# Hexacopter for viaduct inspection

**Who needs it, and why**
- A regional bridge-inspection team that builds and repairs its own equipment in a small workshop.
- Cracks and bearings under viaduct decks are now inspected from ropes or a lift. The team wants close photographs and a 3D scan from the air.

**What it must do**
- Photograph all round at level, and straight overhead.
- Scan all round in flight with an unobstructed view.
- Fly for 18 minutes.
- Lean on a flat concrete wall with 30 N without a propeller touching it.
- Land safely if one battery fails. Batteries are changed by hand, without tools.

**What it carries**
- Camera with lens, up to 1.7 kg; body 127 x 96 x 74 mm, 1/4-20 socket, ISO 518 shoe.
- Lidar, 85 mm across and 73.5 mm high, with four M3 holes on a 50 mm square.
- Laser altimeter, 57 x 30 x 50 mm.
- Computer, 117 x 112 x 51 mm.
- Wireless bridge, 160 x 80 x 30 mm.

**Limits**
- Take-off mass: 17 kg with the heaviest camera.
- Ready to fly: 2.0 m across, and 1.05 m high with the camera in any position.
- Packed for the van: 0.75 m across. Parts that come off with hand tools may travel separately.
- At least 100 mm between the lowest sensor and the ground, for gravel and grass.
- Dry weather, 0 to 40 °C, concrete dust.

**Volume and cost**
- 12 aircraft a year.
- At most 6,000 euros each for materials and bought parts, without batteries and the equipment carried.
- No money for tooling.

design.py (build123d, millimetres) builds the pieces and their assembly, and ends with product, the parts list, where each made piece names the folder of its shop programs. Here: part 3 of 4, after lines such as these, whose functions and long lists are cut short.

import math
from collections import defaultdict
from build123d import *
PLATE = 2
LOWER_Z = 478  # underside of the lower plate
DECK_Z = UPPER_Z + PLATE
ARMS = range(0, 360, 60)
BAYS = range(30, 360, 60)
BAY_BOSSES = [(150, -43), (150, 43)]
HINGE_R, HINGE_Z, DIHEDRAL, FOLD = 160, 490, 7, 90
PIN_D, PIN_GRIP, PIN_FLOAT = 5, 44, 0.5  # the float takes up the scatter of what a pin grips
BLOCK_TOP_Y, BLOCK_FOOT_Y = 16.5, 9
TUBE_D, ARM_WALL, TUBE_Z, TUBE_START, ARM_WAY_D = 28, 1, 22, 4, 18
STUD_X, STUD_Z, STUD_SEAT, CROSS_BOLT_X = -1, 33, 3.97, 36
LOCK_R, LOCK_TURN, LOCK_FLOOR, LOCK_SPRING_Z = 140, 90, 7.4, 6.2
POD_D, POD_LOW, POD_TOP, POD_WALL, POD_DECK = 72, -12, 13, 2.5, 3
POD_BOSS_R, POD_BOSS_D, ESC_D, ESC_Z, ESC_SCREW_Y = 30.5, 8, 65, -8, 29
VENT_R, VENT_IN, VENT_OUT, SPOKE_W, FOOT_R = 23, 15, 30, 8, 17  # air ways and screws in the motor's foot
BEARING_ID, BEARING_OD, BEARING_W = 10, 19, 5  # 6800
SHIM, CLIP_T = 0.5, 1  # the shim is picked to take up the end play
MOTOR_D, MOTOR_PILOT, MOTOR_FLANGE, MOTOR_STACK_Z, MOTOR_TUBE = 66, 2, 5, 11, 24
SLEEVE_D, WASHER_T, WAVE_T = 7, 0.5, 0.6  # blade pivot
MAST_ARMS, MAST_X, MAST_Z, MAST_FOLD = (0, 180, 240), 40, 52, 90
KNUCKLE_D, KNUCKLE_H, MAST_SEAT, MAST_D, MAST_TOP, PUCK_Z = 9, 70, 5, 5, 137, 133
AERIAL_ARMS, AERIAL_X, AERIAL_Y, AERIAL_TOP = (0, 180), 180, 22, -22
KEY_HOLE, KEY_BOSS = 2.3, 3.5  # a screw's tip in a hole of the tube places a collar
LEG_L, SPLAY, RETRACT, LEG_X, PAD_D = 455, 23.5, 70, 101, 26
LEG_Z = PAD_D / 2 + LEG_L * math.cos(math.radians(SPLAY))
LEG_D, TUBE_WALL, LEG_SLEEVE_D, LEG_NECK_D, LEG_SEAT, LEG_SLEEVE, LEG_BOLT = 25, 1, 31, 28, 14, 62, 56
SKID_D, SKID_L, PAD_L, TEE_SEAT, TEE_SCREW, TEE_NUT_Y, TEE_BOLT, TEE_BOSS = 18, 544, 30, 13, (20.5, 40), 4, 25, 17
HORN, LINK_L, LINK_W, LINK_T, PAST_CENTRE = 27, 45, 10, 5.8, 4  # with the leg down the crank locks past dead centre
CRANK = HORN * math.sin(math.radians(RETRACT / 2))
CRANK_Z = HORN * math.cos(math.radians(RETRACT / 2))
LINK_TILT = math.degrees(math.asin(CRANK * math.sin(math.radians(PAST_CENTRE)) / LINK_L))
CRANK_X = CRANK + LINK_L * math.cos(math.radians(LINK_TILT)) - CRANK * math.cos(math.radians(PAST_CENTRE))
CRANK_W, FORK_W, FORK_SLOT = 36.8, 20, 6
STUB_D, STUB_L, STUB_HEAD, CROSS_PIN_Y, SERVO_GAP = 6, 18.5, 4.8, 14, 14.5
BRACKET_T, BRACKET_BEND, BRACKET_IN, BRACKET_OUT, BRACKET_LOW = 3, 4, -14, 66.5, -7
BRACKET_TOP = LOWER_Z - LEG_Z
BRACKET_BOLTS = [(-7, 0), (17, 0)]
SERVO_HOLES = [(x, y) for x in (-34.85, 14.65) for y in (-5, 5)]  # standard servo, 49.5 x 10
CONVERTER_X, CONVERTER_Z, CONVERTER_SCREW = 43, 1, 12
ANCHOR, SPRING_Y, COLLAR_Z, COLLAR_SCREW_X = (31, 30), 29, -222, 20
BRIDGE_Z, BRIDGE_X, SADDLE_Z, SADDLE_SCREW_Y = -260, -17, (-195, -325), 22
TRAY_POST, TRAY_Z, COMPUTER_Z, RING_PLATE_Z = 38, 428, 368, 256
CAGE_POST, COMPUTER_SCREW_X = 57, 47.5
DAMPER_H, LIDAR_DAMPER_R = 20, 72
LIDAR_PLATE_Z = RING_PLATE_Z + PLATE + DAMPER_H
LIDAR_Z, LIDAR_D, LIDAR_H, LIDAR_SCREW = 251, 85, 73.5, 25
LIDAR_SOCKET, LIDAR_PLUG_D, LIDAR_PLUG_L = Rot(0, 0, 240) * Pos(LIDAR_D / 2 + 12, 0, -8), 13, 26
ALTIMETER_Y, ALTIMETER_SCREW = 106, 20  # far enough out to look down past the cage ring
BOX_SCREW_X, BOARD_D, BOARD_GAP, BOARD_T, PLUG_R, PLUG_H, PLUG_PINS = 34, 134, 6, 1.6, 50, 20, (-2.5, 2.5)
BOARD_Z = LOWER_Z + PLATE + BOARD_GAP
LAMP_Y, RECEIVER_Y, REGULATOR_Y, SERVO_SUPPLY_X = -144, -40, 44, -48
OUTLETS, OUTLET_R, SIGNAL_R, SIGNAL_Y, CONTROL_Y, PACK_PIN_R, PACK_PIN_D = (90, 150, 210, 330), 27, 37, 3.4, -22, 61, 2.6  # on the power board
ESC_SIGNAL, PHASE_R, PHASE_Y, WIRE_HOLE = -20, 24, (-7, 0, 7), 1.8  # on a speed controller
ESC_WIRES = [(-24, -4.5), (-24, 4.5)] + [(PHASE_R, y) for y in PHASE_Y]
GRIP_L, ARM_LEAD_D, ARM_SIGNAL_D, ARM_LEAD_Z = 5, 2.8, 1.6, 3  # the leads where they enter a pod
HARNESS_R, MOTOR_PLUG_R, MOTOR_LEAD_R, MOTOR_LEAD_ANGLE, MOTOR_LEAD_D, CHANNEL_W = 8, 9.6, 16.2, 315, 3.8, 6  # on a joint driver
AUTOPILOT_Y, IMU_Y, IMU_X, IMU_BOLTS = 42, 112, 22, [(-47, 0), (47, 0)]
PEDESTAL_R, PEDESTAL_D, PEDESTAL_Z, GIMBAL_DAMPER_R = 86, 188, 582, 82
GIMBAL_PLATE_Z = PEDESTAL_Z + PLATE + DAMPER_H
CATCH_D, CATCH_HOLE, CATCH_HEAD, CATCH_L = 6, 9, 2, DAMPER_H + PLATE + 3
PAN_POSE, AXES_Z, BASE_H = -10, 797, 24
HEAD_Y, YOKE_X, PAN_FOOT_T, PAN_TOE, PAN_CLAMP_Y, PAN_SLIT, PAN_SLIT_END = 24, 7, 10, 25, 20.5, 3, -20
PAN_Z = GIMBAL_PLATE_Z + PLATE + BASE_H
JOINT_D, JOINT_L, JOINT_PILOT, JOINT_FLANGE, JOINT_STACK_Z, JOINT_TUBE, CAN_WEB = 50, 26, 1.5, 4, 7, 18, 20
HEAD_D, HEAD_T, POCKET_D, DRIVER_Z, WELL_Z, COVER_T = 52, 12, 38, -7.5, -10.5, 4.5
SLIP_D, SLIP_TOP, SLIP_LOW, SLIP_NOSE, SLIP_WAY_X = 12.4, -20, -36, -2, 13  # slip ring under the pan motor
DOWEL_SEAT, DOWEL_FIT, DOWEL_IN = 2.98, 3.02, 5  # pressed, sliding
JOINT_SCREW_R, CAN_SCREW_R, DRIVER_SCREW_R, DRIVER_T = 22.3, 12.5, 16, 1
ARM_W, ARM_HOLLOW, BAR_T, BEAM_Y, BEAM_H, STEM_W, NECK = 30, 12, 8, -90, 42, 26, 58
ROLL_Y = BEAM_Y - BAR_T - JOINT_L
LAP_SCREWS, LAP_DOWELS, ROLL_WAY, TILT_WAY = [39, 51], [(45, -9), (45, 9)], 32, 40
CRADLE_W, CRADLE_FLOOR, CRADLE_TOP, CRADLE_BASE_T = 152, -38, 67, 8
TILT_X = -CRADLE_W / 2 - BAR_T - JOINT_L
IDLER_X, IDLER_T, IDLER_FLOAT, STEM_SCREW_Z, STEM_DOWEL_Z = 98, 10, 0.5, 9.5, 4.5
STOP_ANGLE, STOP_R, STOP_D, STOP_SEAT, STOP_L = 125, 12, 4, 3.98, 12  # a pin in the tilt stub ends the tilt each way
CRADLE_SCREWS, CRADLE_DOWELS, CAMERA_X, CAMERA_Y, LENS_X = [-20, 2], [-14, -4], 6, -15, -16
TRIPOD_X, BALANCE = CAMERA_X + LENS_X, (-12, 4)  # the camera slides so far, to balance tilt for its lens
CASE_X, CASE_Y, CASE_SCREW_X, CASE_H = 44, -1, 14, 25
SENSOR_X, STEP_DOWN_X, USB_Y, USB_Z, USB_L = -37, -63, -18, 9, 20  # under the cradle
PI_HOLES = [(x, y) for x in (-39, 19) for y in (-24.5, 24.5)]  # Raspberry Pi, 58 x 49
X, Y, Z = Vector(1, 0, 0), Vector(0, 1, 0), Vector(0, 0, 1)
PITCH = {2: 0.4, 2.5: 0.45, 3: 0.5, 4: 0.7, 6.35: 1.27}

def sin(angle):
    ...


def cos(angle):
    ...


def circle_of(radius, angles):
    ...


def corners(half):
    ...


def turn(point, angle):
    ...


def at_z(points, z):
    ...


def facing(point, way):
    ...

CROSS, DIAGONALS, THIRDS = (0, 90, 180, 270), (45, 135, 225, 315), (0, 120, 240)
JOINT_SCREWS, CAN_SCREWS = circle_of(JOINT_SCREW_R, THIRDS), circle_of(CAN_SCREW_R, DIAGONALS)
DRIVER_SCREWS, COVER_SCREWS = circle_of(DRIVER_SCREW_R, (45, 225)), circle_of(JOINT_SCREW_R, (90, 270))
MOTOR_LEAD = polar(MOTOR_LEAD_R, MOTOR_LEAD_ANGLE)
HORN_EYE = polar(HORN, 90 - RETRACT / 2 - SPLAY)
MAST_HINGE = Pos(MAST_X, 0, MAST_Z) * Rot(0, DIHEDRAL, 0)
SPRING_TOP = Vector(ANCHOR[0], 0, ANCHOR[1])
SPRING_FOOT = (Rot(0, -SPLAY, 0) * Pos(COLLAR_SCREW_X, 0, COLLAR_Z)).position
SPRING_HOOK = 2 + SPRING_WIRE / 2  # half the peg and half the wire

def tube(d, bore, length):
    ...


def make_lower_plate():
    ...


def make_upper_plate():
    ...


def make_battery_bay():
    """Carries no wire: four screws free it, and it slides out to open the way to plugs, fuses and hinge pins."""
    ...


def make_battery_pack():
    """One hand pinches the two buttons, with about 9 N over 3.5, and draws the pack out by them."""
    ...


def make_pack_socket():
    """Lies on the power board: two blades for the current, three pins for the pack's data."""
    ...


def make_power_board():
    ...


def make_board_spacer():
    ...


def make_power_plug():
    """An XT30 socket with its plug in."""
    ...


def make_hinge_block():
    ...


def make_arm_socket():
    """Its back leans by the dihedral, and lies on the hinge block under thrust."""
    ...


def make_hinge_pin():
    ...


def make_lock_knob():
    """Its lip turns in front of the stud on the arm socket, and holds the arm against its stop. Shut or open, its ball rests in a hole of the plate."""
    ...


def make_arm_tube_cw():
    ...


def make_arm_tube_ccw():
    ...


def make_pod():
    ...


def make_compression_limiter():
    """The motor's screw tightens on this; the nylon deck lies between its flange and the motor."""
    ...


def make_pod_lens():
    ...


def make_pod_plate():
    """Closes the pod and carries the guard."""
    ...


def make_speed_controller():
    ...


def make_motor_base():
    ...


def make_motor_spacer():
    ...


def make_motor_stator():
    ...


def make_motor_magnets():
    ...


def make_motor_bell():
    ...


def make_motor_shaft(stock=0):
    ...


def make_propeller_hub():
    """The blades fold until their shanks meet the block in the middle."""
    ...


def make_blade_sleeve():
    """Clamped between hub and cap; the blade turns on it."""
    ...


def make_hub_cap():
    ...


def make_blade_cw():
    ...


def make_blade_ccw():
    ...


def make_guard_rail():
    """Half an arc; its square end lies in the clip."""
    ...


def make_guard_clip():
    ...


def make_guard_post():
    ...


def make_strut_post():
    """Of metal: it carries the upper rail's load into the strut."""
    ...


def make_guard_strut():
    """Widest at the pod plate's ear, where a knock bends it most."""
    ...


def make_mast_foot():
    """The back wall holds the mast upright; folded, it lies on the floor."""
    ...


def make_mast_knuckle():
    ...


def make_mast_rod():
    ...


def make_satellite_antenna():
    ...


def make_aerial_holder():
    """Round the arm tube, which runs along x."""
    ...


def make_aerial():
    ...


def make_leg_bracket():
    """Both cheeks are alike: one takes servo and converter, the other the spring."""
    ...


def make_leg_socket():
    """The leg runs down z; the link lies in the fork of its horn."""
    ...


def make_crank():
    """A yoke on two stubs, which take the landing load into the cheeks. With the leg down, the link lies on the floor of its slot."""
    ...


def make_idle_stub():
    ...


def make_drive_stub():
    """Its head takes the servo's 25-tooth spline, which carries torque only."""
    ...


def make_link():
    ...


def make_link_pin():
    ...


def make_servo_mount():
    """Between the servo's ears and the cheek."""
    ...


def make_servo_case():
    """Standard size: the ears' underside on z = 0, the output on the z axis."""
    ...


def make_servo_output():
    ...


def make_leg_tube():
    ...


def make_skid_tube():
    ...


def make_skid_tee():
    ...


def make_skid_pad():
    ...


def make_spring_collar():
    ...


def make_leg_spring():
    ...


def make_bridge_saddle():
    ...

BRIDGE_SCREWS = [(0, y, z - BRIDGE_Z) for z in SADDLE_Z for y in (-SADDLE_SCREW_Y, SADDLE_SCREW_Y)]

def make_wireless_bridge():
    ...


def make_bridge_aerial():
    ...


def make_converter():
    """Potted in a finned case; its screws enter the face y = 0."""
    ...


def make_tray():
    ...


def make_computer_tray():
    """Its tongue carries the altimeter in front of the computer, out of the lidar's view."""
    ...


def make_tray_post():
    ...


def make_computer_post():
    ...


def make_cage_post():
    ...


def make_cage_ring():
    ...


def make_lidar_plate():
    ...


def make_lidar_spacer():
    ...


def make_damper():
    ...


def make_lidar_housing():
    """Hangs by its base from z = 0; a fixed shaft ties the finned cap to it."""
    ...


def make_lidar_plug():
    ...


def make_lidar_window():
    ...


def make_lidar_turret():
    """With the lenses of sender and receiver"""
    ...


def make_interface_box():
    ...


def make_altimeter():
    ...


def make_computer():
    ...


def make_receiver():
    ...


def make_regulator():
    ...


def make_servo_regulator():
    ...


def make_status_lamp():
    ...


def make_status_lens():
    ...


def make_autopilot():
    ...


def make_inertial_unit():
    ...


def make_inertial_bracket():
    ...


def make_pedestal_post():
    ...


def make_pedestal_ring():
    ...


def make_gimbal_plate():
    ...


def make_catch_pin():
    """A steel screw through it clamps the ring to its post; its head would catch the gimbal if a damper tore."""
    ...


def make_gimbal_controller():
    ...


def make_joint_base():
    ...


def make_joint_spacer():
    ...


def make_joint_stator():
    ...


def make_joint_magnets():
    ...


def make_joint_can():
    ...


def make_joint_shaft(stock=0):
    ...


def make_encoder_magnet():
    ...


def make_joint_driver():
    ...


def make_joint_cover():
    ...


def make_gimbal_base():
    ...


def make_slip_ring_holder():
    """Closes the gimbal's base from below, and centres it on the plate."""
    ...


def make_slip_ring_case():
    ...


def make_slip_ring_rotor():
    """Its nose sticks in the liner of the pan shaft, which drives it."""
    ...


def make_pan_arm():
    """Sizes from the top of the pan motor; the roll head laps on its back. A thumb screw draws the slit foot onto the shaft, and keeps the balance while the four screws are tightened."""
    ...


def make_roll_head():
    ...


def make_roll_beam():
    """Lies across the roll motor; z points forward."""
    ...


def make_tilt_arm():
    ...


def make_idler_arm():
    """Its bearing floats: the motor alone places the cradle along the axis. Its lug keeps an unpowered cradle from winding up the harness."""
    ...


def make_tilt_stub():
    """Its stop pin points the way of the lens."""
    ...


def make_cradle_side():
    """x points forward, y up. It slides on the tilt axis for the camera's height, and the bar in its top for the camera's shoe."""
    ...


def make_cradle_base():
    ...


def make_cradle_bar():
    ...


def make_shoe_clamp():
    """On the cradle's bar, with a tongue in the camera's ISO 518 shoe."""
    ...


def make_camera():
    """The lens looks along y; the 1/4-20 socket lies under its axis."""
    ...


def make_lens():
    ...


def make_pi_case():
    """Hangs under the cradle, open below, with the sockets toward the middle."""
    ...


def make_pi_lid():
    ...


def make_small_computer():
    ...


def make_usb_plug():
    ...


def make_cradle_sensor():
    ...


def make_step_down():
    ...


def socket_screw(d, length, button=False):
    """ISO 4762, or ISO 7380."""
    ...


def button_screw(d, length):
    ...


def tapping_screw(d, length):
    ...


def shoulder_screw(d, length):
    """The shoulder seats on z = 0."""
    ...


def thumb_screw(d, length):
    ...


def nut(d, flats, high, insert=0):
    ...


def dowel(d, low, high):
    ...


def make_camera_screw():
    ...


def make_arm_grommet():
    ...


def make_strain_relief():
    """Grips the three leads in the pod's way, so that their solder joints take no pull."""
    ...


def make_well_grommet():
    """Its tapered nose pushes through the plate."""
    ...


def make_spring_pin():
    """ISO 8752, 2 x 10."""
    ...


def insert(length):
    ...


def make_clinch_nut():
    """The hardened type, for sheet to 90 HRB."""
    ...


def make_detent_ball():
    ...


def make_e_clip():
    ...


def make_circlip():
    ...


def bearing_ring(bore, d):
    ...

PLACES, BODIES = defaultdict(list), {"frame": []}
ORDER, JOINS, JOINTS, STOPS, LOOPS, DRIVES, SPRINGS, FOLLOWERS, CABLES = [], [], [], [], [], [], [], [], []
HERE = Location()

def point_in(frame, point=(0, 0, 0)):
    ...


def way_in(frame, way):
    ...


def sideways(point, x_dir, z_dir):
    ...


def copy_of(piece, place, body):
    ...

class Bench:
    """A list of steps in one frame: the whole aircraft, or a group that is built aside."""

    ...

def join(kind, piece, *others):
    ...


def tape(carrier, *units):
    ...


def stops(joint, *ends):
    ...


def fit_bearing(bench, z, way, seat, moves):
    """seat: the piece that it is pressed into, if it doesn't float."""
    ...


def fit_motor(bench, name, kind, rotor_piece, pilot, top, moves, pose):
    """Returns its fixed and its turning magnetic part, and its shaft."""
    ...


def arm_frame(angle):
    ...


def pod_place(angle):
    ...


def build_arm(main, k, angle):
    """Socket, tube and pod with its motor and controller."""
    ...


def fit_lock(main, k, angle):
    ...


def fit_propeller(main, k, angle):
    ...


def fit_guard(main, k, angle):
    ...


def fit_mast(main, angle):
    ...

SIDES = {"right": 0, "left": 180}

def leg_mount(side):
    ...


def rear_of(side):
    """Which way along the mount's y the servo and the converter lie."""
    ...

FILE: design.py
def build_retract(main, side):
    """The bracket with the spring's anchor."""
    half, rear = PIN_GRIP / 2, rear_of(side)
    bracket = main.aside(leg_mount(side))
    bracket.put("Leg bracket")
    bracket.screw("Shoulder screw 4x10", [(ANCHOR[0], -rear * half, ANCHOR[1])], -rear * Y)
    bracket.screw("Lock nut M3", [(ANCHOR[0], rear * (BRACKET_T - half), ANCHOR[1])], rear * Y, 14)
    main.take(f"{side} bracket", bracket, -Z, 30)
    mount = main.at(leg_mount(side))
    mount.screw("Screw M3x12", [(LOCK_R - LEG_X, y, BRACKET_TOP - BRACKET_T) for y in (-BLOCK_FOOT_Y, BLOCK_FOOT_Y)], -Z, 14)
    mount.screw("Screw M3x10", at_z(BRACKET_BOLTS, BRACKET_TOP - BRACKET_T), -Z, 80)
    mount.screw("Lock nut M3", at_z(BRACKET_BOLTS, BRACKET_TOP + PLATE), Z, 60)


def fit_leg(main, side):
    half, rear = PIN_GRIP / 2, rear_of(side)
    mount = main.at(leg_mount(side))
    mount.put(f"Converter {24 if side == 'left' else 19} V", Pos(CONVERTER_X, rear * half, CONVERTER_Z) * Rot(0, 0, 90 - 90 * rear), way=rear * Y)
    mount.screw("Screw M3x8", [(CONVERTER_X + x, rear * (half - BRACKET_T), CONVERTER_Z) for x in (-CONVERTER_SCREW, CONVERTER_SCREW)], -rear * Y, 14)

    linkage = mount.aside()
    leg = linkage.at(Rot(0, -SPLAY, 0), f"{side} leg")
    leg.put("Leg socket")
    linkage.at(Pos(CRANK, 0, CRANK_Z) * Rot(0, LINK_TILT, 0), f"{side} link").put("Link", sideways((0, LINK_T / 2, 0), X, -Y), way=X)
    fit_pin(leg.at(Pos(HORN_EYE[0], 0, HORN_EYE[1])), "Link pin", FORK_W)
    crank_place = Pos(CRANK_X, 0, CRANK_Z) * Rot(0, PAST_CENTRE, 0)
    crank = linkage.at(crank_place, f"{side} crank")
    yoke = crank.put("Crank", way=-Z, travel=15)
    fit_pin(crank.at(Pos(CRANK, 0, 0)), "Link pin", FORK_W)
    mount.take(f"{side} linkage", linkage, -Z, 50)
    fit_pin(mount)
    crank = mount.at(crank_place, f"{side} crank")
    for piece, way in (("Drive stub", rear * Y), ("Idle stub", -rear * Y)):
        crank.put(piece, sideways(half * way, X, way), way=way)
        join("press", crank.screw("Spring pin", [CROSS_PIN_Y * way - LINK_W / 2 * Z], -Z, 15), yoke)
    ears = half + SERVO_GAP + 2.5
    servo = sideways((CRANK_X, rear * ears, CRANK_Z), X, -rear * Y)
    mount.put("Servo mount", servo * Pos(0, 0, 2.5), way=rear * Y)
    by = [copy_of("Servo case", mount.frame * servo, "frame"), copy_of("Servo output", crank.frame * sideways(rear * ears * Y, X, -rear * Y), crank.body)]
    mount.step(by, rear * Y, 30)
    mount.screw("Screw M3x20", [(CRANK_X + x, rear * ears, CRANK_Z + z) for x, z in SERVO_HOLES], rear * Y)

    leg = mount.aside(Rot(0, -SPLAY, 0), f"{side} leg")
    strut = leg.put("Leg tube", Pos(0, 0, TEE_SEAT - LEG_L))
    collars = [("Spring collar", Pos(0, 0, COLLAR_Z) * Rot(90 - 90 * rear, 0, 0))] + [("Bridge saddle", Pos(0, 0, z)) for z in SADDLE_Z if side == "left"]
    for piece, place in sorted(collars, key=lambda collar: -collar[1].position.Z):
        join("clamp", leg.put(piece, place, way=-Z, travel=LEG_L + place.position.Z), strut)
        if piece == "Spring collar":
            leg.at(place).screw("Tapping screw 2.2x6.5", [(0, LEG_D / 2 + KEY_BOSS, 0)], Y)
        leg.at(place).screw("Tapping screw 2.9x13", [(COLLAR_SCREW_X, 5, 0)], Y)
    if side == "left":
        radio = leg.aside(Pos(BRIDGE_X, 0, BRIDGE_Z))
        radio.put("Wireless bridge")
        radio.put("Bridge aerial", Pos(-15, -20, -80), Pos(-15, 20, -80), way=-Z)
        leg.take("bridge", radio, -X, 30)
        leg.at(Pos(BRIDGE_X + 3, 0, BRIDGE_Z)).screw("Screw M3x8", BRIDGE_SCREWS, X, 60)
    skid = leg.aside(Pos(0, 0, -LEG_L))
    tee = skid.put("Skid tee")
    runner = skid.put("Skid tube", facing((0, -SKID_L / 2, 0), Y), way=Y, travel=SKID_L / 2 + 50)
    join("glue", runner, tee)
    for way in (Y, -Y):
        join("press", skid.screw("Skid pad", [SKID_L / 2 * way], way, 40), runner)
    leg.take(f"{side} skid", skid, -Z, 50)
    leg.screw("Cap screw M3x40", [(0, -TEE_BOSS, TEE_BOLT - LEG_L)], -Y, 50)
    leg.screw("Lock nut M3", [(0, TEE_BOSS, TEE_BOLT - LEG_L)], Y)
    leg.screw("Lock nut M4", [(TEE_SCREW[0], TEE_NUT_Y, TEE_SCREW[1] - LEG_L)], Y)
    leg.screw("Skid screw", [(TEE_SCREW[0], -6, TEE_SCREW[1] - LEG_L)], -Y)
    join("clamp", tee, strut)
    neck = mount.at(Rot(0, -SPLAY, 0), f"{side} leg")
    neck.take(f"{side} leg", leg, -Z, 60)
    neck.screw("Cap screw M3x35", [(LEG_NECK_D / 2, 0, -LEG_BOLT)], X, 50)
    neck.screw("Lock nut M3", [(-LEG_NECK_D / 2, 0, -LEG_BOLT)], -X, 12)

    along, front = (SPRING_FOOT - SPRING_TOP).normalized(), -rear * SPRING_Y * Y
    top, foot = SPRING_TOP + SPRING_HOOK * along + front, SPRING_FOOT - SPRING_HOOK * along + front
    spring = mount.put("Leg spring", facing(top, along), way=-rear * Y)
    SPRINGS.append({"copy": spring, "from": ["frame", point_in(mount.frame, top)], "to": [f"{side} leg", point_in(mount.frame, foot)]})
    mount.hinge(f"{side} retract", "frame", f"{side} crank", -Y, (CRANK_X, 0, CRANK_Z), range=[0, 180 + PAST_CENTRE], lifted=True)
    crank.hinge(f"{side} link", f"{side} crank", f"{side} link", -Y, (CRANK, 0, 0))
    mount.hinge(f"{side} leg", "frame", f"{side} leg", -Y, range=[-0.1, RETRACT], lifted=True)  # it dips a little as the crank passes dead centre
    stops(f"{side} retract", (0, [f"Link-{len(PLACES['Link'])}", yoke]))
    LOOPS.append({"between": [f"{side} link", f"{side} leg"], "at": point_in(mount.frame, (CRANK, 0, CRANK_Z)), "axis": way_in(mount.frame, Y)})
    DRIVES.append({"joint": f"{side} retract", "by": by, "rated": 1.1, "peak": 3.2, "speed": 60, "brake": False})


def fit_pin(bench, pin="Hinge pin", grip=PIN_GRIP):
    bench.put(pin, facing((0, -grip / 2, 0), Y), way=-Y, travel=grip + 11)
    bench.put("E-clip", sideways((0, grip / 2 + PIN_FLOAT, 0), -Z, Y), way=X, travel=20)


def build_body(main):
    main.put("Lower plate", Pos(0, 0, LOWER_Z))
    main.put("Well grommet", Pos(0, 0, LOWER_Z + PLATE))
    main.put("Hinge block", *[Rot(0, 0, angle) * Pos(HINGE_R, 0, HINGE_Z) for angle in ARMS])
    main.screw("Screw M3x8", [(*turn((LOCK_R, y), angle), LOWER_Z) for angle in ARMS if angle not in SIDES.values() for y in (-BLOCK_FOOT_Y, BLOCK_FOOT_Y)], -Z)
    main.put("Tray post", *[Pos(x, y, TRAY_Z + PLATE) for x, y in corners(TRAY_POST)], way=-Z)
    main.put("Board spacer", *[Pos(x, y, LOWER_Z + PLATE) for x, y in corners(TRAY_POST)])
    board = main.aside(Pos(0, 0, BOARD_Z))
    plugs = [Rot(0, 0, angle) * Pos(PLUG_R, 0, BOARD_T) for angle in ARMS] + [Rot(0, 0, angle) * Pos(OUTLET_R, 0, BOARD_T) * Rot(0, 0, 90) for angle in OUTLETS]
    join("solder", board.put("Power board"), *board.put("Power plug", *plugs))  # only the socket is soldered; its plug pulls out
    join("solder", "Power board-1", *board.put("Pack socket", *[Rot(0, 0, angle) * Pos(0, 0, -BOARD_GAP) for angle in BAYS]))
    main.take("power board", board, Z, 60)
    main.screw("Screw M3x16", at_z(corners(TRAY_POST), BOARD_Z + BOARD_T), Z, 60)
    for side in SIDES:
        build_retract(main, side)
    for k, angle in enumerate(ARMS):
        build_arm(main, k, angle)
    for angle in BAYS:
        main.at(Rot(0, 0, angle) * Pos(0, 0, LOWER_Z + PLATE)).put("Battery bay", way=X, travel=130)
    bosses = [turn(point, angle) for angle in BAYS for point in BAY_BOSSES]
    main.screw("Tapping screw 2.9x9.5", at_z(bosses, LOWER_Z), -Z, 80)

    deck = main.aside(Pos(0, 0, DECK_Z))
    plate = deck.put("Upper plate", Pos(0, 0, -PLATE))
    deck.put("Well grommet")
    deck.put("Pedestal post", *[Pos(*point) for point in circle_of(PEDESTAL_R, ARMS)])
    deck.screw("Screw M3x8", at_z(circle_of(PEDESTAL_R, ARMS), -PLATE), -Z)
    tape(plate, deck.put("Autopilot", Pos(0, AUTOPILOT_Y, 0)))
    front = deck.at(Pos(0, IMU_Y, 0))
    bracket = front.put("Inertial bracket")
    front.screw("Screw M3x10", at_z(IMU_BOLTS, -PLATE), -Z)
    front.screw("Lock nut M3", at_z(IMU_BOLTS, 2.5), Z)
    tape(bracket, *front.put("Inertial unit", Pos(-IMU_X, 0, 2.5), Pos(IMU_X, 0, 2.5)))
    main.take("deck", deck, Z, 60)
    main.screw("Tapping screw 2.9x9.5", at_z(bosses, DECK_Z), Z)
    for k, angle in enumerate(ARMS):
        fit_lock(main, k, angle)

def hang_sensors(main):
    lamp = main.aside(Pos(0, LAMP_Y, LOWER_Z))
    tape("Lower plate-1", lamp.put("Status lamp"))
    lamp.put("Status lens", way=-Y)
    main.take("status lamp", lamp, -Z, 30)

    upper = main.aside(Pos(0, 0, TRAY_Z))
    tape(upper.put("Tray"), upper.put("Receiver", Pos(0, RECEIVER_Y, PLATE)), upper.put("Regulator", Pos(0, REGULATOR_Y, PLATE)))
    tape("Tray-1", upper.put("Servo regulator", Pos(SERVO_SUPPLY_X, 0, PLATE) * Rot(0, 0, 90)))
    upper.put("Computer post", *[Pos(x, y, COMPUTER_Z + PLATE - TRAY_Z) for x, y in corners(CAGE_POST)], way=-Z)
    upper.screw("Screw M3x8", at_z(corners(CAGE_POST), PLATE), Z)
    main.take("radio tray", upper, -Z, 60)
    main.screw("Screw M3x8", at_z(corners(TRAY_POST), TRAY_Z), -Z, 80)
    main.put("Stud M3x16", *[Pos(x, y, COMPUTER_Z + PLATE + 7) for x, y in corners(CAGE_POST)], way=-Z)
    lower = main.aside(Pos(0, 0, COMPUTER_Z))
    lower.put("Computer tray")
    lower.put("Computer", Pos(0, 0, PLATE))
    lower.screw("Screw M3x8", [(x, 0, 0) for x in (-COMPUTER_SCREW_X, COMPUTER_SCREW_X)], -Z)
    lower.put("Altimeter", Pos(0, ALTIMETER_Y, 0), way=-Z)
    lower.screw("Screw M3x8", [(x, ALTIMETER_Y, PLATE) for x in (-ALTIMETER_SCREW, ALTIMETER_SCREW)], Z)
    main.take("computer tray", lower, -Z, 80)
    main.put("Cage post", *[Pos(x, y, RING_PLATE_Z + PLATE) for x, y in corners(CAGE_POST)], way=-Z)

    cage = main.aside()
    dampers = circle_of(LIDAR_DAMPER_R, CROSS)
    cage.put("Lidar plate", Pos(0, 0, LIDAR_PLATE_Z))
    cage.put("Interface box", Pos(0, 0, LIDAR_PLATE_Z + PLATE))
    cage.screw("Screw M3x8", [(x, 0, LIDAR_PLATE_Z) for x in (-BOX_SCREW_X, BOX_SCREW_X)], -Z)
    cage.put("Lidar spacer", *[Pos(x, y, LIDAR_Z) for x, y in corners(LIDAR_SCREW)], way=-Z)
    lidar = [copy_of(piece, Pos(0, 0, LIDAR_Z), body) for piece, body in (("Lidar housing", "frame"), ("Lidar turret", "lidar turret"), ("Lidar window", "frame"))]
    cage.step(lidar, -Z, 30)
    cage.hinge("lidar", "frame", "lidar turret", Z, (0, 0, LIDAR_Z))
    DRIVES.append({"joint": "lidar", "by": lidar[:2], "rated": 0.02, "peak": 0.05, "speed": 20 * 360, "brake": False})
    cage.screw("Cap screw M3x35", at_z(corners(LIDAR_SCREW), LIDAR_PLATE_Z + PLATE), Z, 60)
    cage.put("Lidar damper", *[Pos(x, y, RING_PLATE_Z + PLATE) for x, y in dampers], way=-Z, travel=100)
    cage.screw("Screw M3x8", at_z(dampers, LIDAR_PLATE_Z + PLATE), Z)
    cage.put("Cage ring", Pos(0, 0, RING_PLATE_Z), way=-Z, travel=100)
    cage.screw("Screw M3x8", at_z(dampers, RING_PLATE_Z), -Z)
    main.take("lidar cage", cage, -Z, 80)
    main.screw("Screw M3x8", at_z(corners(CAGE_POST), RING_PLATE_Z), -Z)
    main.at(Pos(0, 0, LIDAR_Z) * LIDAR_SOCKET).screw("Lidar plug", [(0, 0, 0)], X)


PAN_FOOT, GIMBAL = Rot(0, 0, PAN_POSE) * Pos(0, 0, PAN_Z + JOINT_L), Rot(0, 0, PAN_POSE) * Pos(0, HEAD_Y, AXES_Z)
YOKE = GIMBAL * Pos(YOKE_X, 0, 0)
PAN_SEAT, ROLL_SEAT, TILT_SEAT = Pos(0, 0, PAN_Z), sideways((0, ROLL_Y, 0), Z, Y), sideways((TILT_X, 0, 0), Y, X)
PI_SEAT = Pos(CASE_X, CASE_Y, CRADLE_FLOOR - CRADLE_BASE_T) * Rot(0, 0, 180)


def fit_joint(bench, name, moves, limit, pose=0):
    """One gimbal motor with its board, plugged and tried on the bench, goes into the head. Returns the liner of its shaft."""
    motor = bench.aside()
    wound, magnets, shaft = fit_motor(motor, name, "Joint", "Joint can", JOINT_PILOT, JOINT_TUBE, moves, pose)
    liner = motor.at(body=moves).put("Shaft liner", Pos(0, 0, -6.2), travel=50)
    join("glue", motor.at(body=moves).put("Encoder magnet", Pos(0, 0, -6), way=-Z), shaft)
    join("press", liner, shaft)
    join("press", motor.put("Lead sleeve", Pos(*MOTOR_LEAD, -JOINT_PILOT), way=-Z), f"Joint base-{len(PLACES['Joint base'])}")
    motor.put("Driver spacer", *[Pos(x, y, DRIVER_Z + DRIVER_T) for x, y in DRIVER_SCREWS], way=-Z)
    motor.put("Joint driver", Pos(0, 0, DRIVER_Z), way=-Z)
    motor.screw("Cap screw M2x10", at_z(DRIVER_SCREWS, DRIVER_Z), -Z)
    bench.take(f"{name} motor", motor, Z, 30)
    bench.hinge(name, bench.body, moves, Z, range=[-limit, limit])
    DRIVES.append({"joint": name, "by": [wound, magnets], "rated": 0.2, "peak": 0.4, "speed": 180, "brake": False})
    return liner


def fit_cover(bench):
    """Last of all, when the harness is plugged in."""
    bench.put("Joint cover", Pos(0, 0, -HEAD_T) * Rot(180, 0, 0), way=-Z)
    bench.screw("Cap screw M2x8", at_z(COVER_SCREWS, 2 - HEAD_T - COVER_T), -Z)


def fit_dowels(bench, piece, points, way):
    join("press", piece, *bench.screw("Dowel", [Vector(point) - DOWEL_IN * way for point in points], way, 15))


def fit_head(bench, piece):
    head = bench.put(piece)
    join("glue", bench.put("Harness sleeve", facing((-POCKET_D / 2 - 1, 0, WELL_Z + CHANNEL_W / 2), -X)), head)
    return head


def build_gimbal(main):
    dampers = circle_of(GIMBAL_DAMPER_R, BAYS)
    pedestal = main.aside()
    plate = pedestal.put("Gimbal plate", Pos(0, 0, GIMBAL_PLATE_Z))
    pedestal.put("Gimbal base", PAN_SEAT)
    liner = fit_joint(pedestal.at(PAN_SEAT), "pan", "pan arm", 330, PAN_POSE)  # no wire winds up: the slip ring lets it turn on
    pedestal.screw("Cap screw M2.5x30", at_z(JOINT_SCREWS, GIMBAL_PLATE_Z), -Z, 45)
    slip = pedestal.aside(PAN_SEAT)
    holder = slip.put("Slip ring holder")
    ring = [copy_of("Slip ring case", PAN_SEAT, "frame"), copy_of("Slip ring rotor", PAN_SEAT, "pan arm")]
    slip.step(ring, -Z, 40)
    join("glue", ring[0], holder)
    join("press", ring[1], liner)
    pedestal.take("slip ring", slip, -Z, 35)
    pedestal.screw("Cap screw M2x8", at_z(COVER_SCREWS, GIMBAL_PLATE_Z - 2), -Z)
    tape(plate, pedestal.put("Gimbal controller", Pos(0, 44, GIMBAL_PLATE_Z) * Rot(180, 0, 0), way=-Z))
    pedestal.put("Gimbal damper", *[Pos(x, y, PEDESTAL_Z + PLATE) for x, y in dampers], way=-Z)
    pedestal.screw("Screw M3x8", at_z(dampers, GIMBAL_PLATE_Z + PLATE), Z)
    pedestal.put("Pedestal ring", Pos(0, 0, PEDESTAL_Z), way=-Z)
    pedestal.screw("Screw M3x8", at_z(dampers, PEDESTAL_Z), -Z)
    main.take("pedestal", pedestal, Z, 40)
    main.screw("Catch pin", at_z(circle_of(PEDESTAL_R, ARMS), PEDESTAL_Z + PLATE), Z, 50)
    main.screw("Cap screw M3x35", at_z(circle_of(PEDESTAL_R, ARMS), PEDESTAL_Z + PLATE + CATCH_L + CATCH_HEAD), Z, 50)
    foot, pan = main.at(PAN_FOOT, "pan arm"), main.at(GIMBAL, "pan arm")
    fit_dowels(pan, foot.put("Pan arm"), [(x, ROLL_Y, -z) for z, x in LAP_DOWELS], -Y)
    foot.screw("Screw M3x16", at_z(CAN_SCREWS, PAN_FOOT_T), Z)
    foot.screw("Pan screw", [(-ARM_W / 2, PAN_CLAMP_Y, PAN_FOOT_T / 2)], -X)

    roll = pan.aside()
    fit_head(roll.at(ROLL_SEAT), "Roll head")
    fit_joint(roll.at(ROLL_SEAT), "roll", "roll frame", 45)
    roll.at(ROLL_SEAT).screw("Screw M2.5x16", at_z(JOINT_SCREWS, -HEAD_T), -Z)
    beam = roll.at(sideways((0, BEAM_Y - BAR_T, 0), X, Y), "roll frame")
    beam.put("Roll beam")
    beam.screw("Screw M3x14", at_z(CAN_SCREWS, BAR_T), Z)

    yoke = main.aside(YOKE, "roll frame")
    stem = lambda x: [(x, BEAM_Y, z) for z in (-STEM_DOWEL_Z, STEM_DOWEL_Z)]
    fit_dowels(yoke, fit_head(yoke.at(TILT_SEAT), "Tilt arm"), stem(TILT_X - HEAD_T / 2), -Y)
    fit_joint(yoke.at(TILT_SEAT), "tilt", "cradle", 120)
    yoke.at(TILT_SEAT).screw("Screw M2.5x16", at_z(JOINT_SCREWS, -HEAD_T), -Z)
    cradle, half, low = yoke.at(body="cradle"), CRADLE_W / 2, CRADLE_FLOOR - CRADLE_BASE_T
    ends = [(0, CRADLE_TOP)] + [(y, low + CRADLE_BASE_T / 2) for y in CRADLE_SCREWS]
    cradle.put("Cradle side", sideways((-half - BAR_T, 0, 0), Y, X), way=X)
    cradle.screw("Screw M3x14", [(-half, y, z) for y, z in CAN_SCREWS], X)
    floor = cradle.aside(Pos(0, 0, CRADLE_FLOOR))
    base = floor.put("Cradle base")
    for side in (-1, 1):
        fit_dowels(floor, base, [(side * half, y, -CRADLE_BASE_T / 2) for y in CRADLE_DOWELS], side * X)
    cradle.take("cradle base", floor, X, 30)
    cradle.put("Cradle bar", facing((-half, 0, CRADLE_TOP), X), way=X)
    cradle.screw("Screw M3x14", [(-half - BAR_T, y, z) for y, z in ends], -X, 60)
    shoe = cradle.at(Pos(TRIPOD_X, 0, CRADLE_TOP))
    clamp = shoe.aside()
    join("press", clamp.put("Shoe clamp"), clamp.screw("Insert M3", [(0, -16, 0)], -Y))
    shoe.take("shoe clamp", clamp, X, 120)
    shoe.screw("Shoe screw", [(0, -17, 0)], -Y)
    far = cradle.aside(sideways((half, 0, 0), Y, X))
    far.put("Cradle side")
    stub = far.put("Tilt stub", Pos(0, 0, BAR_T))
    join("press", far.put("Stop pin", Pos(STOP_R, 0, BAR_T)), stub)
    far.screw("Screw M3x14", at_z(CAN_SCREWS, 0), -Z)
    cradle.take("far side", far, X, 30)
    cradle.screw("Screw M3x14", [(half + BAR_T, y, z) for y, z in ends], X)
    idler = yoke.aside(sideways((IDLER_X, 0, 0), Y, X))
    arm = idler.put("Idler arm")
    join("press", stub, fit_bearing(idler, 0, -Z, None, "cradle"))
    yoke.take("idler", idler, X, 30)
    fit_dowels(yoke, arm, stem(IDLER_X + IDLER_T / 2), -Y)
    tape(base, *[cradle.put(piece, Pos(x, -9, low) * Rot(180, 0, 90), way=-Z) for piece, x in (("Cradle sensor", SENSOR_X), ("Converter 5 V", STEP_DOWN_X))])
    case = cradle.at(PI_SEAT)
    case.put("Computer case", way=-Z)
    case.screw("Tapping screw 2.9x9.5", [(x, 0, 2.5) for x in (-CASE_SCREW_X, CASE_SCREW_X)], Z)
    case.put("Small computer", Pos(0, 0, 3.4 - CASE_H), way=-Z)
    case.put("Case lid", Pos(0, 0, -CASE_H), way=-Z)
    case.screw("Tapping screw 2.2x13", at_z(PI_HOLES, -CASE_H - 3), -Z)
    case.put("USB plug", Pos(43.5, USB_Y, 3.4 - CASE_H + USB_Z), way=X, travel=12)
    roll.take("yoke", yoke, Y, 40)
    beam.screw("Screw M3x16", [(YOKE_X + x, y, 0) for x in (TILT_X - HEAD_T / 2, IDLER_X + IDLER_T / 2) for y in (-STEM_SCREW_Z, STEM_SCREW_Z)], -Z)
    pan.take_round("camera head", roll, -6 * Y, 130 * Z)
    pan.screw("Screw M4x20", [(0, ROLL_Y - HEAD_T, -z) for z in LAP_SCREWS], -Y)
    fit_cover(pan.at(ROLL_SEAT))
    fit_cover(main.at(YOKE * TILT_SEAT, "roll frame"))
    camera = main.at(YOKE * Pos(CAMERA_X, CAMERA_Y, CRADLE_FLOOR), "cradle")
    camera.step([copy_of("Camera", camera.frame, "cradle"), copy_of("Lens", camera.frame * facing((LENS_X, 23, 39), Y), "cradle")], Y, 90)
    camera.screw("Camera screw", [(LENS_X, 0, -CRADLE_BASE_T)], -Z, 25)


def build_aircraft():
    main = Bench()
    build_body(main)
    hang_sensors(main)
    for side in SIDES:
        fit_leg(main, side)
    build_gimbal(main)
    for angle in MAST_ARMS:
        fit_mast(main, angle)
    for k, angle in enumerate(ARMS):
        fit_guard(main, k, angle)
        fit_propeller(main, k, angle)
    for k, angle in enumerate(BAYS):
        join("snap", main.at(Rot(0, 0, angle) * Pos(0, 0, LOWER_Z + PLATE)).put("Battery pack", way=X, travel=125), f"Battery bay-{k + 1}")
    ORDER.extend(main.steps)


# Wiring; ties hold the cables to posts, legs and arms


def lead(d, finish, *runs):
    """A cable along straight runs of (body, frame, corners), with its corners rounded."""
    stations = [(body, Vector(point_in(frame, point))) for body, frame, points in runs for point in points]
    ways = [(b[1] - a[1]).normalized() for a, b in zip(stations, stations[1:])]
    spans = [(b[1] - a[1]).length for a, b in zip(stations, stations[1:])]
    halves = [0] + [math.tan(math.radians(u.get_angle(v)) / 2) for u, v in zip(ways, ways[1:])] + [0]
    room = [span / max(a + b, 1e-6) for span, a, b in zip(spans, halves, halves[1:])]
    through = [(*stations[0], ways[0])]
    for k in range(1, len(stations) - 1):
        body, corner = stations[k]
        reach = min(6 * d, room[k - 1], room[k]) * halves[k]
        through += [(body, corner - ways[k - 1] * reach, ways[k - 1]), (body, corner + ways[k] * reach, ways[k])]
    through.append((*stations[-1], ways[-1]))
    kept = [through[0]] + [b for a, b in zip(through, through[1:]) if (b[1] - a[1]).length > 0.3]
    CABLES.append({"d": d, "finish": finish, "through": [[body, [round(v, 2) for v in at], [round(v, 4) for v in way]] for body, at, way in kept]})


def wire_aircraft():
    black, red, white = "black rubber", "red rubber", "white rubber"
    board, esc = BOARD_Z + BOARD_T, ESC_Z + BOARD_T
    plug, port = board + PLUG_H, DECK_Z + 10
    fixed = lambda *points: ("frame", HERE, points)
    for k, angle in enumerate(ARMS):
        body, root, arm = f"arm {k + 1}", Rot(0, 0, angle), arm_frame(angle)
        pod = arm * pod_place(angle)
        for d, finish, r, y0, y, start, end in ((ARM_LEAD_D, red, PLUG_R + PLUG_PINS[0], 0, -2.2, plug, ESC_WIRES[0]), (ARM_LEAD_D, black, PLUG_R + PLUG_PINS[1], 0, 0.7, plug, ESC_WIRES[1]), (ARM_SIGNAL_D, white, SIGNAL_R, SIGNAL_Y, 3, board, (ESC_SIGNAL, 0))):
            bights = [(x, y, z) for x, z in ((84, 523), (84, 488), (102, 488), (102, 523), (120, 523), (120, 505), (138, 505))]  # they lie loose, and pay out as the arm folds
            lead(d, finish, ("frame", root, [(r, y0, start), (r, y, 523), *bights]), (body, arm, [(-9, y, TUBE_Z), (CROSS_BOLT_X - 8, y, TUBE_Z + 4)]), (body, pod, [(-60, end[1], ARM_LEAD_Z), (*end, ARM_LEAD_Z), (*end, esc)]))
        for y, finish in zip(PHASE_Y, (red, black, "blue rubber")):
            lead(2, finish, (body, pod, [(PHASE_R, y, esc), (VENT_R, y, POD_TOP + MOTOR_STACK_Z - 3)]))
        if angle in AERIAL_ARMS:
            side = cos(angle)
            lead(1.8, black, (body, arm, [(AERIAL_X, AERIAL_Y, TUBE_Z + AERIAL_TOP), (AERIAL_X, AERIAL_Y, 38), (140, 17, 34), (70, 20, 26), (45, 30, 14)]), ("frame", root, [(176, 30, 469), (70, 29, 469)]), fixed((side * 52, -26, 441), (side * 34, -26, 441)))
        if angle in MAST_ARMS:
            ports = {0: [(56, 32, port), (32, 32, port)], 180: [(-56, 32, port), (-32, 32, port)], 240: [(-62, 50, port + 4), (-32, 50, port + 4)]}[angle]
            lead(2, black, (f"mast {k + 1}", arm * MAST_HINGE, [(-9, 0, PUCK_Z), (-5, 0, 100), (-8, 0, 60), (-9, -2, 35)]), ("frame", root, [(180, -27, 545), (176, -28, 486), (155, -28, 486), (155, -28, port + 4), (64, -18, port - 4)]), fixed(*ports))

    # Autopilot, through the well
    face = AUTOPILOT_Y - 21
    down = lambda x, y, z: [(x, face, port), (x, y, port), (x, y, z)]
    lead(4, black, fixed((2, face, port + 6), (2, -9, port + 6), (2, -9, 518), (0, CONTROL_Y, 502), (0, CONTROL_Y, board)))
    lead(2.6, black, fixed(*down(-5, 7, 437), (-5, REGULATOR_Y - 17.5, 437)))
    lead(2, black, fixed(*down(4, -3, 442), (4, RECEIVER_Y + 24, 442)))
    lead(2, black, fixed(*down(-3, -4, 466), (-3, LAMP_Y + 8, 466)))
    lead(2.5, black, fixed(*down(6, 7, 455), (76, 8, 446), (76, 8, 412), (58.5, 8, 412)))
    for x in (-IMU_X, IMU_X):
        lead(2.5, black, fixed((x, IMU_Y - 13.5, port + 2), (x, AUTOPILOT_Y + 21, port + 2)))
    lead(1.6, white, fixed(*down(-9, 3, 450), (-24, 3, 436), (SERVO_SUPPLY_X + 12, 3, 436)))
    lead(3, black, fixed((58.5, -8, 412), (72, -8, 412), (72, -52, 436), (34, -52, 440)))  # pictures from the computer to the receiver
    for side, x in ((-1, SERVO_SUPPLY_X - 6), (1, SERVO_SUPPLY_X + 6)):
        over = [(x, -8, 464), (56, -8, 464)] if side > 0 else [(x, -8, 452)]
        lead(2.8, red, fixed((x, -8, TRAY_Z + PLATE + 12), *over, (side * 84, -58, 452), (side * (LEG_X + CRANK_X - 30.3), -58, 452)))

    # Converters and what they feed
    inlet, level, box = LEG_X + CONVERTER_X - 21, LEG_Z + CONVERTER_Z, LIDAR_PLATE_Z + 16
    ends = {90: [(0, 9, 437), (0, REGULATOR_Y - 17.5, 437)], 150: [(-7.8, 4.5, 456), (-22, 12, 436), (SERVO_SUPPLY_X + 12, 12, 436)], 210: [(-7.8, -4.5, 458), (-66, -18, 458), (-98, -30, level), (-inlet, -30, level)], 330: [(7.8, -4.5, 458), (66, -18, 458), (98, -30, level), (inlet, -30, level)]}
    for angle in OUTLETS:
        lead(2.6, red, ("frame", Rot(0, 0, angle), [(OUTLET_R, 0, plug), (OUTLET_R, 0, plug + 11), (9, 0, plug + 11)]), fixed(*ends[angle]))
    lead(3, black, fixed((inlet, -46, level), (92, -46, level), (80, -30, 378), (58.5, -30, 378)))
    lead(3.2, black, fixed((inlet, -38, level), (96, -38, level), (62, -24, 470), (1, 2, 470), (1, 2, 556), (-30, 6, 568), (-12, 16, 595), (-12, 32, 595)))
    lead(2, black, fixed((12, AUTOPILOT_Y, DECK_Z + 20), (12, AUTOPILOT_Y, 558), (30, 43, 570), (12, 44, 582), (12, 44, GIMBAL_PLATE_Z - 14)))
    lead(3, black, fixed((-inlet, -46, level), (-84, -46, level), (-72, -30, 340), (-78, -12, box), (-42, -10, box)))
    lead(4, black, fixed((-58.5, 10, 378), (-84, 10, 378), (-84, 10, box), (-42, 10, box)))
    lead(5, black, ("frame", Pos(0, 0, LIDAR_Z) * LIDAR_SOCKET, [(LIDAR_PLUG_L, 0, 0), (52, 0, 0), (48, 24, 50)]), fixed((0, -58, box), (0, -21, box)))
    lead(2.5, black, fixed((58.5, 25, 378), (74, 25, 378), (74, 84, 376), (46, ALTIMETER_Y, COMPUTER_Z - 10), (28.5, ALTIMETER_Y, COMPUTER_Z - 10)))
    leg = leg_mount("left") * Rot(0, -SPLAY, 0)
    for d, y, out, start in ((4, 16, 0, [(-58.5, -16, 378), (-90, -16, 378)]), (2.5, 28, 6, [(-inlet, -38, level), (-96, -38, level), (-96, -38, 385)])):
        bight = [(-100 - out, -88, 372), (-104 - out, -92, 318), (-106 - out, -12 - y, 316)]  # pays out as the leg rises
        lead(d, black, fixed(*start, *bight), ("left leg", leg, [(BRIDGE_X - 15, y, BRIDGE_Z + 120), (BRIDGE_X - 15, y, BRIDGE_Z + 80)]))

    # Gimbal: each harness runs from the slip ring or a joint's board through the hollow shaft to the next board.
    # Its crimped contacts are threaded singly, and then click into their keyed plug.
    roll, tilt, under = GIMBAL * ROLL_SEAT, YOKE * TILT_SEAT, DRIVER_Z - 1
    low, back, way = CRADLE_FLOOR - CRADLE_BASE_T, ROLL_Y + HEAD_Y, WELL_Z + CHANNEL_W / 2
    for k, (d, finish) in enumerate(((1.3, red), (1.3, black), (0.8, "yellow rubber"), (0.8, white))):  # 19 V, ground, command, reply
        s, (u, v) = 2 * (k - 1.5), corners(0.75)[k]
        up = [(s, HARNESS_R, under), (u, v, under), (u, v, 0)]
        into = [(-19, u, way + v), (-13, 2 * u, under - 3), (2, s, under - 3), (HARNESS_R, s, under)]
        lead(d, finish, fixed((s, 32, 595), (s, 20, 595), (s, 14, 584), (u, v, 584), (u, v, PAN_Z + SLIP_LOW - 1.5)))
        lead(d, finish, fixed((12 + s, 32, 595), (SLIP_WAY_X + u, v, 595)), ("frame", PAN_SEAT, [(SLIP_WAY_X + u, v, -17), (4, s, -16), (4, s, under), (HARNESS_R, s, under)]))
        lead(d, finish, ("pan arm", PAN_SEAT, [(u, v, SLIP_NOSE)]), ("pan arm", PAN_FOOT, [(u, v, 19), (s, -20, 14), (s, -52, 29), (s, back + 13, 76), (s, back + 15, 112)]), ("pan arm", roll, [(-29, u, way + v), *into]))
        lead(d, finish, ("pan arm", roll, up), ("roll frame", GIMBAL, [(u, BEAM_Y + 8, v), (-22, BEAM_Y + 3, s), (-40, BEAM_Y - 2, s)]), ("roll frame", YOKE, [(-85, BEAM_Y - 2, s), (TILT_X + 3, BEAM_Y + 20, s), (TILT_X + way, BEAM_Y + 30, s)]), ("roll frame", tilt, [(-40, u, way + v), *into]))
        lead(d, finish, ("roll frame", tilt, up), ("cradle", YOKE, [(-66 + u, u, v), (-66 + s, 20, -25), (-62 + s, 22, low - 4), (SENSOR_X + s, 20, low - 4), (SENSOR_X + s, 6, low - 4)]))
    lead(2, red, ("cradle", YOKE, [(SENSOR_X - 11, -9, low - 4), (STEP_DOWN_X + 10, -9, low - 4)]))
    lead(2.6, red, ("cradle", YOKE, [(STEP_DOWN_X, -24, low - 5), (STEP_DOWN_X, -36, low - 7), (-30, -36, low - 16), (-14, CASE_Y - 9, low - 18), (CASE_X - 42.5, CASE_Y - 9, low - 18)]))
    lead(2.5, black, ("cradle", YOKE * PI_SEAT, [(43.5 + USB_L, USB_Y, 3.4 - CASE_H + USB_Z), (74, USB_Y, 3.4 - CASE_H + USB_Z), (70, -40, -8)]), ("cradle", YOKE, [(50, 40, low + 4), (80, 36, 10), (66, 10, 58), (CAMERA_X + 37, -2, 56), (CAMERA_X + 37, -2, CRADLE_FLOOR + 76)]))
    for seat, body in ((PAN_SEAT, "frame"), (roll, "pan arm"), (tilt, "roll frame")):
        for k, finish in enumerate((red, black, "blue rubber")):
            x, y, s = MOTOR_LEAD[0] + 0.6 * cos(120 * k), MOTOR_LEAD[1] + 0.6 * sin(120 * k), 1.5 * (k - 1)
            lead(0.8, finish, (body, seat, [(x, y, JOINT_STACK_Z - 2), (x, y, -JOINT_PILOT - 1), (x + 0.6, y - 0.6, under - 2.5), (4 + s, -5, under - 2), (s, -5.5, under), (s, -MOTOR_PLUG_R, under)]))


def made(folder, material, finish, **words):
    return {"folder": folder, "material": material, "finish": finish, **words}


def bought(name, material, finish, grams, *threads, **words):
    return {"bought": name, "material": material, "finish": finish, "grams": grams, **({"threads": [thread for some in threads for thread in some]} if threads else {}), **words}


def threads(points, way, d, depth, male=False):
    return [{"male": male, "d": d, "pitch": PITCH[d], "from": list(point), "to": list(Vector(point) + way * depth)} for point in points]


def copies(name, shape):
    return [place * shape for place in PLACES[name]]


if __name__ == "__main__":
    build_aircraft()
    wire_aircraft()
    assembly = Compound(children=[
        *copies("Lower plate", make_lower_plate()),  # Lower plate
        *copies("Upper plate", make_upper_plate()),  # Upper plate
        *copies("Arm tube CW", make_arm_tube_cw()),  # Arm tube CW
        *copies("Arm tube CCW", make_arm_tube_ccw()),  # Arm tube CCW
        *copies("Hub cap", make_hub_cap()),  # Hub cap
        *copies("Guard rail", make_guard_rail()),  # Guard rail
        *copies("Guard strut", make_guard_strut()),  # Guard strut
        *copies("Mast rod", make_mast_rod()),  # Mast rod
        *copies("Leg tube", make_leg_tube()),  # Leg tube
        *copies("Skid tube", make_skid_tube()),  # Skid tube
        *copies("Computer tray", make_computer_tray()),  # Computer tray
        *copies("Tray", make_tray()),  # Tray
        *copies("Cage ring", make_cage_ring()),  # Cage ring
        *copies("Lidar plate", make_lidar_plate()),  # Lidar plate
        *copies("Pedestal ring", make_pedestal_ring()),  # Pedestal ring
        *copies("Gimbal plate", make_gimbal_plate()),  # Gimbal plate
        *copies("Hinge block", make_hinge_block()),  # Hinge block
        *copies("Arm socket", make_arm_socket()),  # Arm socket
        *copies("Motor base", make_motor_base()),  # Motor base
        *copies("Motor bell", make_motor_bell()),  # Motor bell
        *copies("Propeller hub", make_propeller_hub()),  # Propeller hub
        *copies("Leg socket", make_leg_socket()),  # Leg socket
        *copies("Crank", make_crank()),  # Crank
        *copies("Link", make_link()),  # Link
        *copies("Joint base", make_joint_base()),  # Joint base
        *copies("Joint can", make_joint_can()),  # Joint can
        *copies("Gimbal base", make_gimbal_base()),  # Gimbal base
        *copies("Pan arm", make_pan_arm()),  # Pan arm
        *copies("Roll head", make_roll_head()),  # Roll head
        *copies("Roll beam", make_roll_beam()),  # Roll beam
        *copies("Tilt arm", make_tilt_arm()),  # Tilt arm
        *copies("Idler arm", make_idler_arm()),  # Idler arm
        *copies("Tilt stub", make_tilt_stub()),  # Tilt stub
        *copies("Cradle side", make_cradle_side()),  # Cradle side
        *copies("Cradle base", make_cradle_base()),  # Cradle base
        *copies("Cradle bar", make_cradle_bar()),  # Cradle bar
        *copies("Cage post", make_cage_post()),  # Cage post
        *copies("Computer post", make_computer_post()),  # Computer post
        *copies("Tray post", make_tray_post()),  # Tray post
        *copies("Lidar spacer", make_lidar_spacer()),  # Lidar spacer
        *copies("Board spacer", make_board_spacer()),  # Board spacer
        *copies("Motor spacer", make_motor_spacer()),  # Motor spacer
        *copies("Joint spacer", make_joint_spacer()),  # Joint spacer
        *copies("Pod plate", make_pod_plate()),  # Pod plate
        *copies("Leg bracket", make_leg_bracket()),  # Leg bracket
        *copies("Pedestal post", make_pedestal_post()),  # Pedestal post
        *copies("Catch pin", make_catch_pin()),  # Catch pin
        *copies("Hinge pin", make_hinge_pin()),  # Hinge pin
        *copies("Link pin", make_link_pin()),  # Link pin
        *copies("Drive stub", make_drive_stub()),  # Drive stub
        *copies("Idle stub", make_idle_stub()),  # Idle stub
        *copies("Motor shaft", make_motor_shaft()),  # Motor shaft
        *copies("Joint shaft", make_joint_shaft()),  # Joint shaft
        *copies("Blade sleeve", make_blade_sleeve()),  # Blade sleeve
        *copies("Guard post", make_guard_post()),  # Guard post
        *copies("Strut post", make_strut_post()),  # Strut post
        *copies("Leg spring", make_leg_spring()),  # Leg spring
        *copies("Battery bay", make_battery_bay()),  # Battery bay
        *copies("Guard clip", make_guard_clip()),  # Guard clip
        *copies("Mast foot", make_mast_foot()),  # Mast foot
        *copies("Mast knuckle", make_mast_knuckle()),  # Mast knuckle
        *copies("Aerial holder", make_aerial_holder()),  # Aerial holder
        *copies("Skid tee", make_skid_tee()),  # Skid tee
        *copies("Servo mount", make_servo_mount()),  # Servo mount
        *copies("Spring collar", make_spring_collar()),  # Spring collar
        *copies("Bridge saddle", make_bridge_saddle()),  # Bridge saddle
        *copies("Inertial bracket", make_inertial_bracket()),  # Inertial bracket
        *copies("Shoe clamp", make_shoe_clamp()),  # Shoe clamp
        *copies("Joint cover", make_joint_cover()),  # Joint cover
        *copies("Slip ring holder", make_slip_ring_holder()),  # Slip ring holder
        *copies("Black pod", make_pod()),  # Black pod
        *copies("Red pod", make_pod()),  # Red pod
        *copies("Lock knob", make_lock_knob()),  # Lock knob
        *copies("Computer case", make_pi_case()),  # Computer case
        *copies("Case lid", make_pi_lid()),  # Case lid
        *copies("Pod lens", make_pod_lens()),  # Pod lens
        *copies("Power board", make_power_board()),  # Power board
        *copies("Speed controller", make_speed_controller()),  # Speed controller
        *copies("Joint driver", make_joint_driver()),  # Joint driver
        *copies("Battery pack", make_battery_pack()),  # Battery pack
        *copies("Pack socket", make_pack_socket()),  # Pack socket
        *copies("Power plug", make_power_plug()),  # Power plug
        *copies("Motor stator", make_motor_stator()),  # Motor stator
        *copies("Motor magnets", make_motor_magnets()),  # Motor magnets
        *copies("Joint stator", make_joint_stator()),  # Joint stator
        *copies("Joint magnets", make_joint_magnets()),  # Joint magnets
        *copies("Encoder magnet", make_encoder_magnet()),  # Encoder magnet
        *copies("Slip ring case", make_slip_ring_case()),  # Slip ring case
        *copies("Slip ring rotor", make_slip_ring_rotor()),  # Slip ring rotor
        *copies("Blade CW", make_blade_cw()),  # Blade CW
        *copies("Blade CCW", make_blade_ccw()),  # Blade CCW
        *copies("Satellite antenna", make_satellite_antenna()),  # Satellite antenna
        *copies("Aerial", make_aerial()),  # Aerial
        *copies("Servo case", make_servo_case()),  # Servo case
        *copies("Servo output", make_servo_output()),  # Servo output
        *copies("Skid pad", make_skid_pad()),  # Skid pad
        *copies("Wireless bridge", make_wireless_bridge()),  # Wireless bridge
        *copies("Bridge aerial", make_bridge_aerial()),  # Bridge aerial
        *copies("Converter 19 V", make_converter()),  # Converter 19 V
        *copies("Converter 24 V", make_converter()),  # Converter 24 V
        *copies("Converter 5 V", make_step_down()),  # Converter 5 V
        *copies("Gimbal damper", make_damper()),  # Gimbal damper
        *copies("Lidar damper", make_damper()),  # Lidar damper
        *copies("Lidar housing", make_lidar_housing()),  # Lidar housing
        *copies("Lidar window", make_lidar_window()),  # Lidar window
        *copies("Lidar plug", make_lidar_plug()),  # Lidar plug
        *copies("Lidar turret", make_lidar_turret()),  # Lidar turret
        *copies("Interface box", make_interface_box()),  # Interface box
        *copies("Altimeter", make_altimeter()),  # Altimeter
        *copies("Computer", make_computer()),  # Computer
        *copies("Receiver", make_receiver()),  # Receiver
        *copies("Regulator", make_regulator()),  # Regulator
        *copies("Servo regulator", make_servo_regulator()),  # Servo regulator
        *copies("Status lamp", make_status_lamp()),  # Status lamp
        *copies("Status lens", make_status_lens()),  # Status lens
        *copies("Autopilot", make_autopilot()),  # Autopilot
        *copies("Inertial unit", make_inertial_unit()),  # Inertial unit
        *copies("Gimbal controller", make_gimbal_controller()),  # Gimbal controller
        *copies("Cradle sensor", make_cradle_sensor()),  # Cradle sensor
        *copies("Camera", make_camera()),  # Camera
        *copies("Lens", make_lens()),  # Lens
        *copies("Small computer", make_small_computer()),  # Small computer
        *copies("USB plug", make_usb_plug()),  # USB plug

        *copies("Bearing outer ring", bearing_ring(13.4, BEARING_OD)),  # Bearing outer ring
        *copies("Bearing inner ring", bearing_ring(BEARING_ID, 12.9)),  # Bearing inner ring
        *copies("Shim", tube(12.8, BEARING_ID + 0.1, SHIM)),  # Shim
        *copies("Circlip", make_circlip()),  # Circlip
        *copies("E-clip", make_e_clip()),  # E-clip
        *copies("Arm grommet", make_arm_grommet()),  # Arm grommet
        *copies("Strain relief", make_strain_relief()),  # Strain relief
        *copies("Well grommet", make_well_grommet()),  # Well grommet
        *copies("Harness sleeve", tube(CHANNEL_W + 0.3, 4.8, 6)),  # Harness sleeve
        *copies("Shaft liner", tube(6.2, 5, JOINT_L + 17)),  # Shaft liner
        *copies("Lead sleeve", tube(MOTOR_LEAD_D + 0.2, 2.8, JOINT_PILOT + JOINT_FLANGE)),  # Lead sleeve
        *copies("Spring pin", make_spring_pin()),  # Spring pin
        *copies("Lock stud", dowel(4, 0, 14)),  # Lock stud
        *copies("Dowel", dowel(3, 0, 2 * DOWEL_IN)),  # Dowel
        *copies("Stop pin", dowel(STOP_D, 0, STOP_L)),  # Stop pin
        *copies("Detent ball", make_detent_ball()),  # Detent ball
        *copies("Stud M3x16", dowel(3, -16, 0)),  # Stud M3x16
        *copies("Wave washer", tube(8, 5.2, 1.8)),  # Wave washer
        *copies("Blade washer", tube(13, SLEEVE_D + 0.1, WASHER_T)),  # Blade washer
        *copies("Blade spring", tube(12, SLEEVE_D + 0.3, WAVE_T)),  # Blade spring
        *copies("Insert M3", insert(4)),  # Insert M3
        *copies("Insert M3x6", insert(6)),  # Insert M3x6
        *copies("Clinch nut M3", make_clinch_nut()),  # Clinch nut M3
        *copies("Compression limiter", make_compression_limiter()),  # Compression limiter
        *copies("Driver spacer", tube(4, 2.2, -DRIVER_Z - DRIVER_T - JOINT_PILOT)),  # Driver spacer
        *copies("Lock nut M3", nut(3, 5.5, 2.4, 1.6)),  # Lock nut M3
        *copies("Lock nut M4", nut(4, 7, 3.2, 1.8)),  # Lock nut M4
        *copies("Screw M2.5x16", button_screw(2.5, 16)),  # Screw M2.5x16
        *copies("Screw M3x8", button_screw(3, 8)),  # Screw M3x8
        *copies("Screw M3x10", button_screw(3, 10)),  # Screw M3x10
        *copies("Screw M3x12", button_screw(3, 12)),  # Screw M3x12
        *copies("Screw M3x14", button_screw(3, 14)),  # Screw M3x14
        *copies("Screw M3x16", button_screw(3, 16)),  # Screw M3x16
        *copies("Screw M3x20", button_screw(3, 20)),  # Screw M3x20
        *copies("Screw M4x16", button_screw(4, 16)),  # Screw M4x16
        *copies("Screw M4x20", button_screw(4, 20)),  # Screw M4x20
        *copies("Cap screw M2x8", socket_screw(2, 8)),  # Cap screw M2x8
        *copies("Cap screw M2x10", socket_screw(2, 10)),  # Cap screw M2x10
        *copies("Cap screw M2.5x30", socket_screw(2.5, 30)),  # Cap screw M2.5x30
        *copies("Cap screw M3x20", socket_screw(3, 20)),  # Cap screw M3x20
        *copies("Cap screw M3x25", socket_screw(3, 25)),  # Cap screw M3x25
        *copies("Cap screw M3x35", socket_screw(3, 35)),  # Cap screw M3x35
        *copies("Cap screw M3x40", socket_screw(3, 40)),  # Cap screw M3x40
        *copies("Tapping screw 2.2x6.5", tapping_screw(2.2, 6.5)),  # Tapping screw 2.2x6.5
        *copies("Tapping screw 2.2x13", tapping_screw(2.2, 13)),  # Tapping screw 2.2x13
        *copies("Tapping screw 2.9x9.5", tapping_screw(2.9, 9.5)),  # Tapping screw 2.9x9.5
        *copies("Tapping screw 2.9x13", tapping_screw(2.9, 13)),  # Tapping screw 2.9x13
        *copies("Tapping screw 2.9x16", tapping_screw(2.9, 16)),  # Tapping screw 2.9x16
        *copies("Shoulder screw 4x10", shoulder_screw(4, 10)),  # Shoulder screw 4x10
        *copies("Shoulder screw 5x10", shoulder_screw(5, 10)),  # Shoulder screw 5x10
        *copies("Skid screw", thumb_screw(4, 16)),  # Skid screw
        *copies("Shoe screw", thumb_screw(3, 12)),  # Shoe screw
        *copies("Pan screw", thumb_screw(3, 25)),  # Pan screw
        *copies("Camera screw", make_camera_screw()),  # Camera screw
    ])

    CARBON = "phenolic laminate"
    ALUMINIUM, NYLON = "aluminium 6061-T6", "PA12"
    WEAVE, BLACK, RED, ANODISED = "#232426 plastic", "#1d1e20 plastic", "#d8283c plastic", "black anodised"
    product = {
        "name": "Infrastructure inspection hexacopter",
        "yearly": 12,
        "pieces": {
            "Lower plate": made("lower_plate", CARBON, WEAVE),
            "Upper plate": made("upper_plate", CARBON, WEAVE),
            "Arm tube CW": made("arm_tube_cw", CARBON, WEAVE),
            "Arm tube CCW": made("arm_tube_ccw", CARBON, WEAVE),
            "Hub cap": made("hub_cap", ALUMINIUM, ANODISED),
            "Guard rail": made("guard_rail", CARBON, WEAVE),
            "Guard strut": made("guard_strut", CARBON, WEAVE),
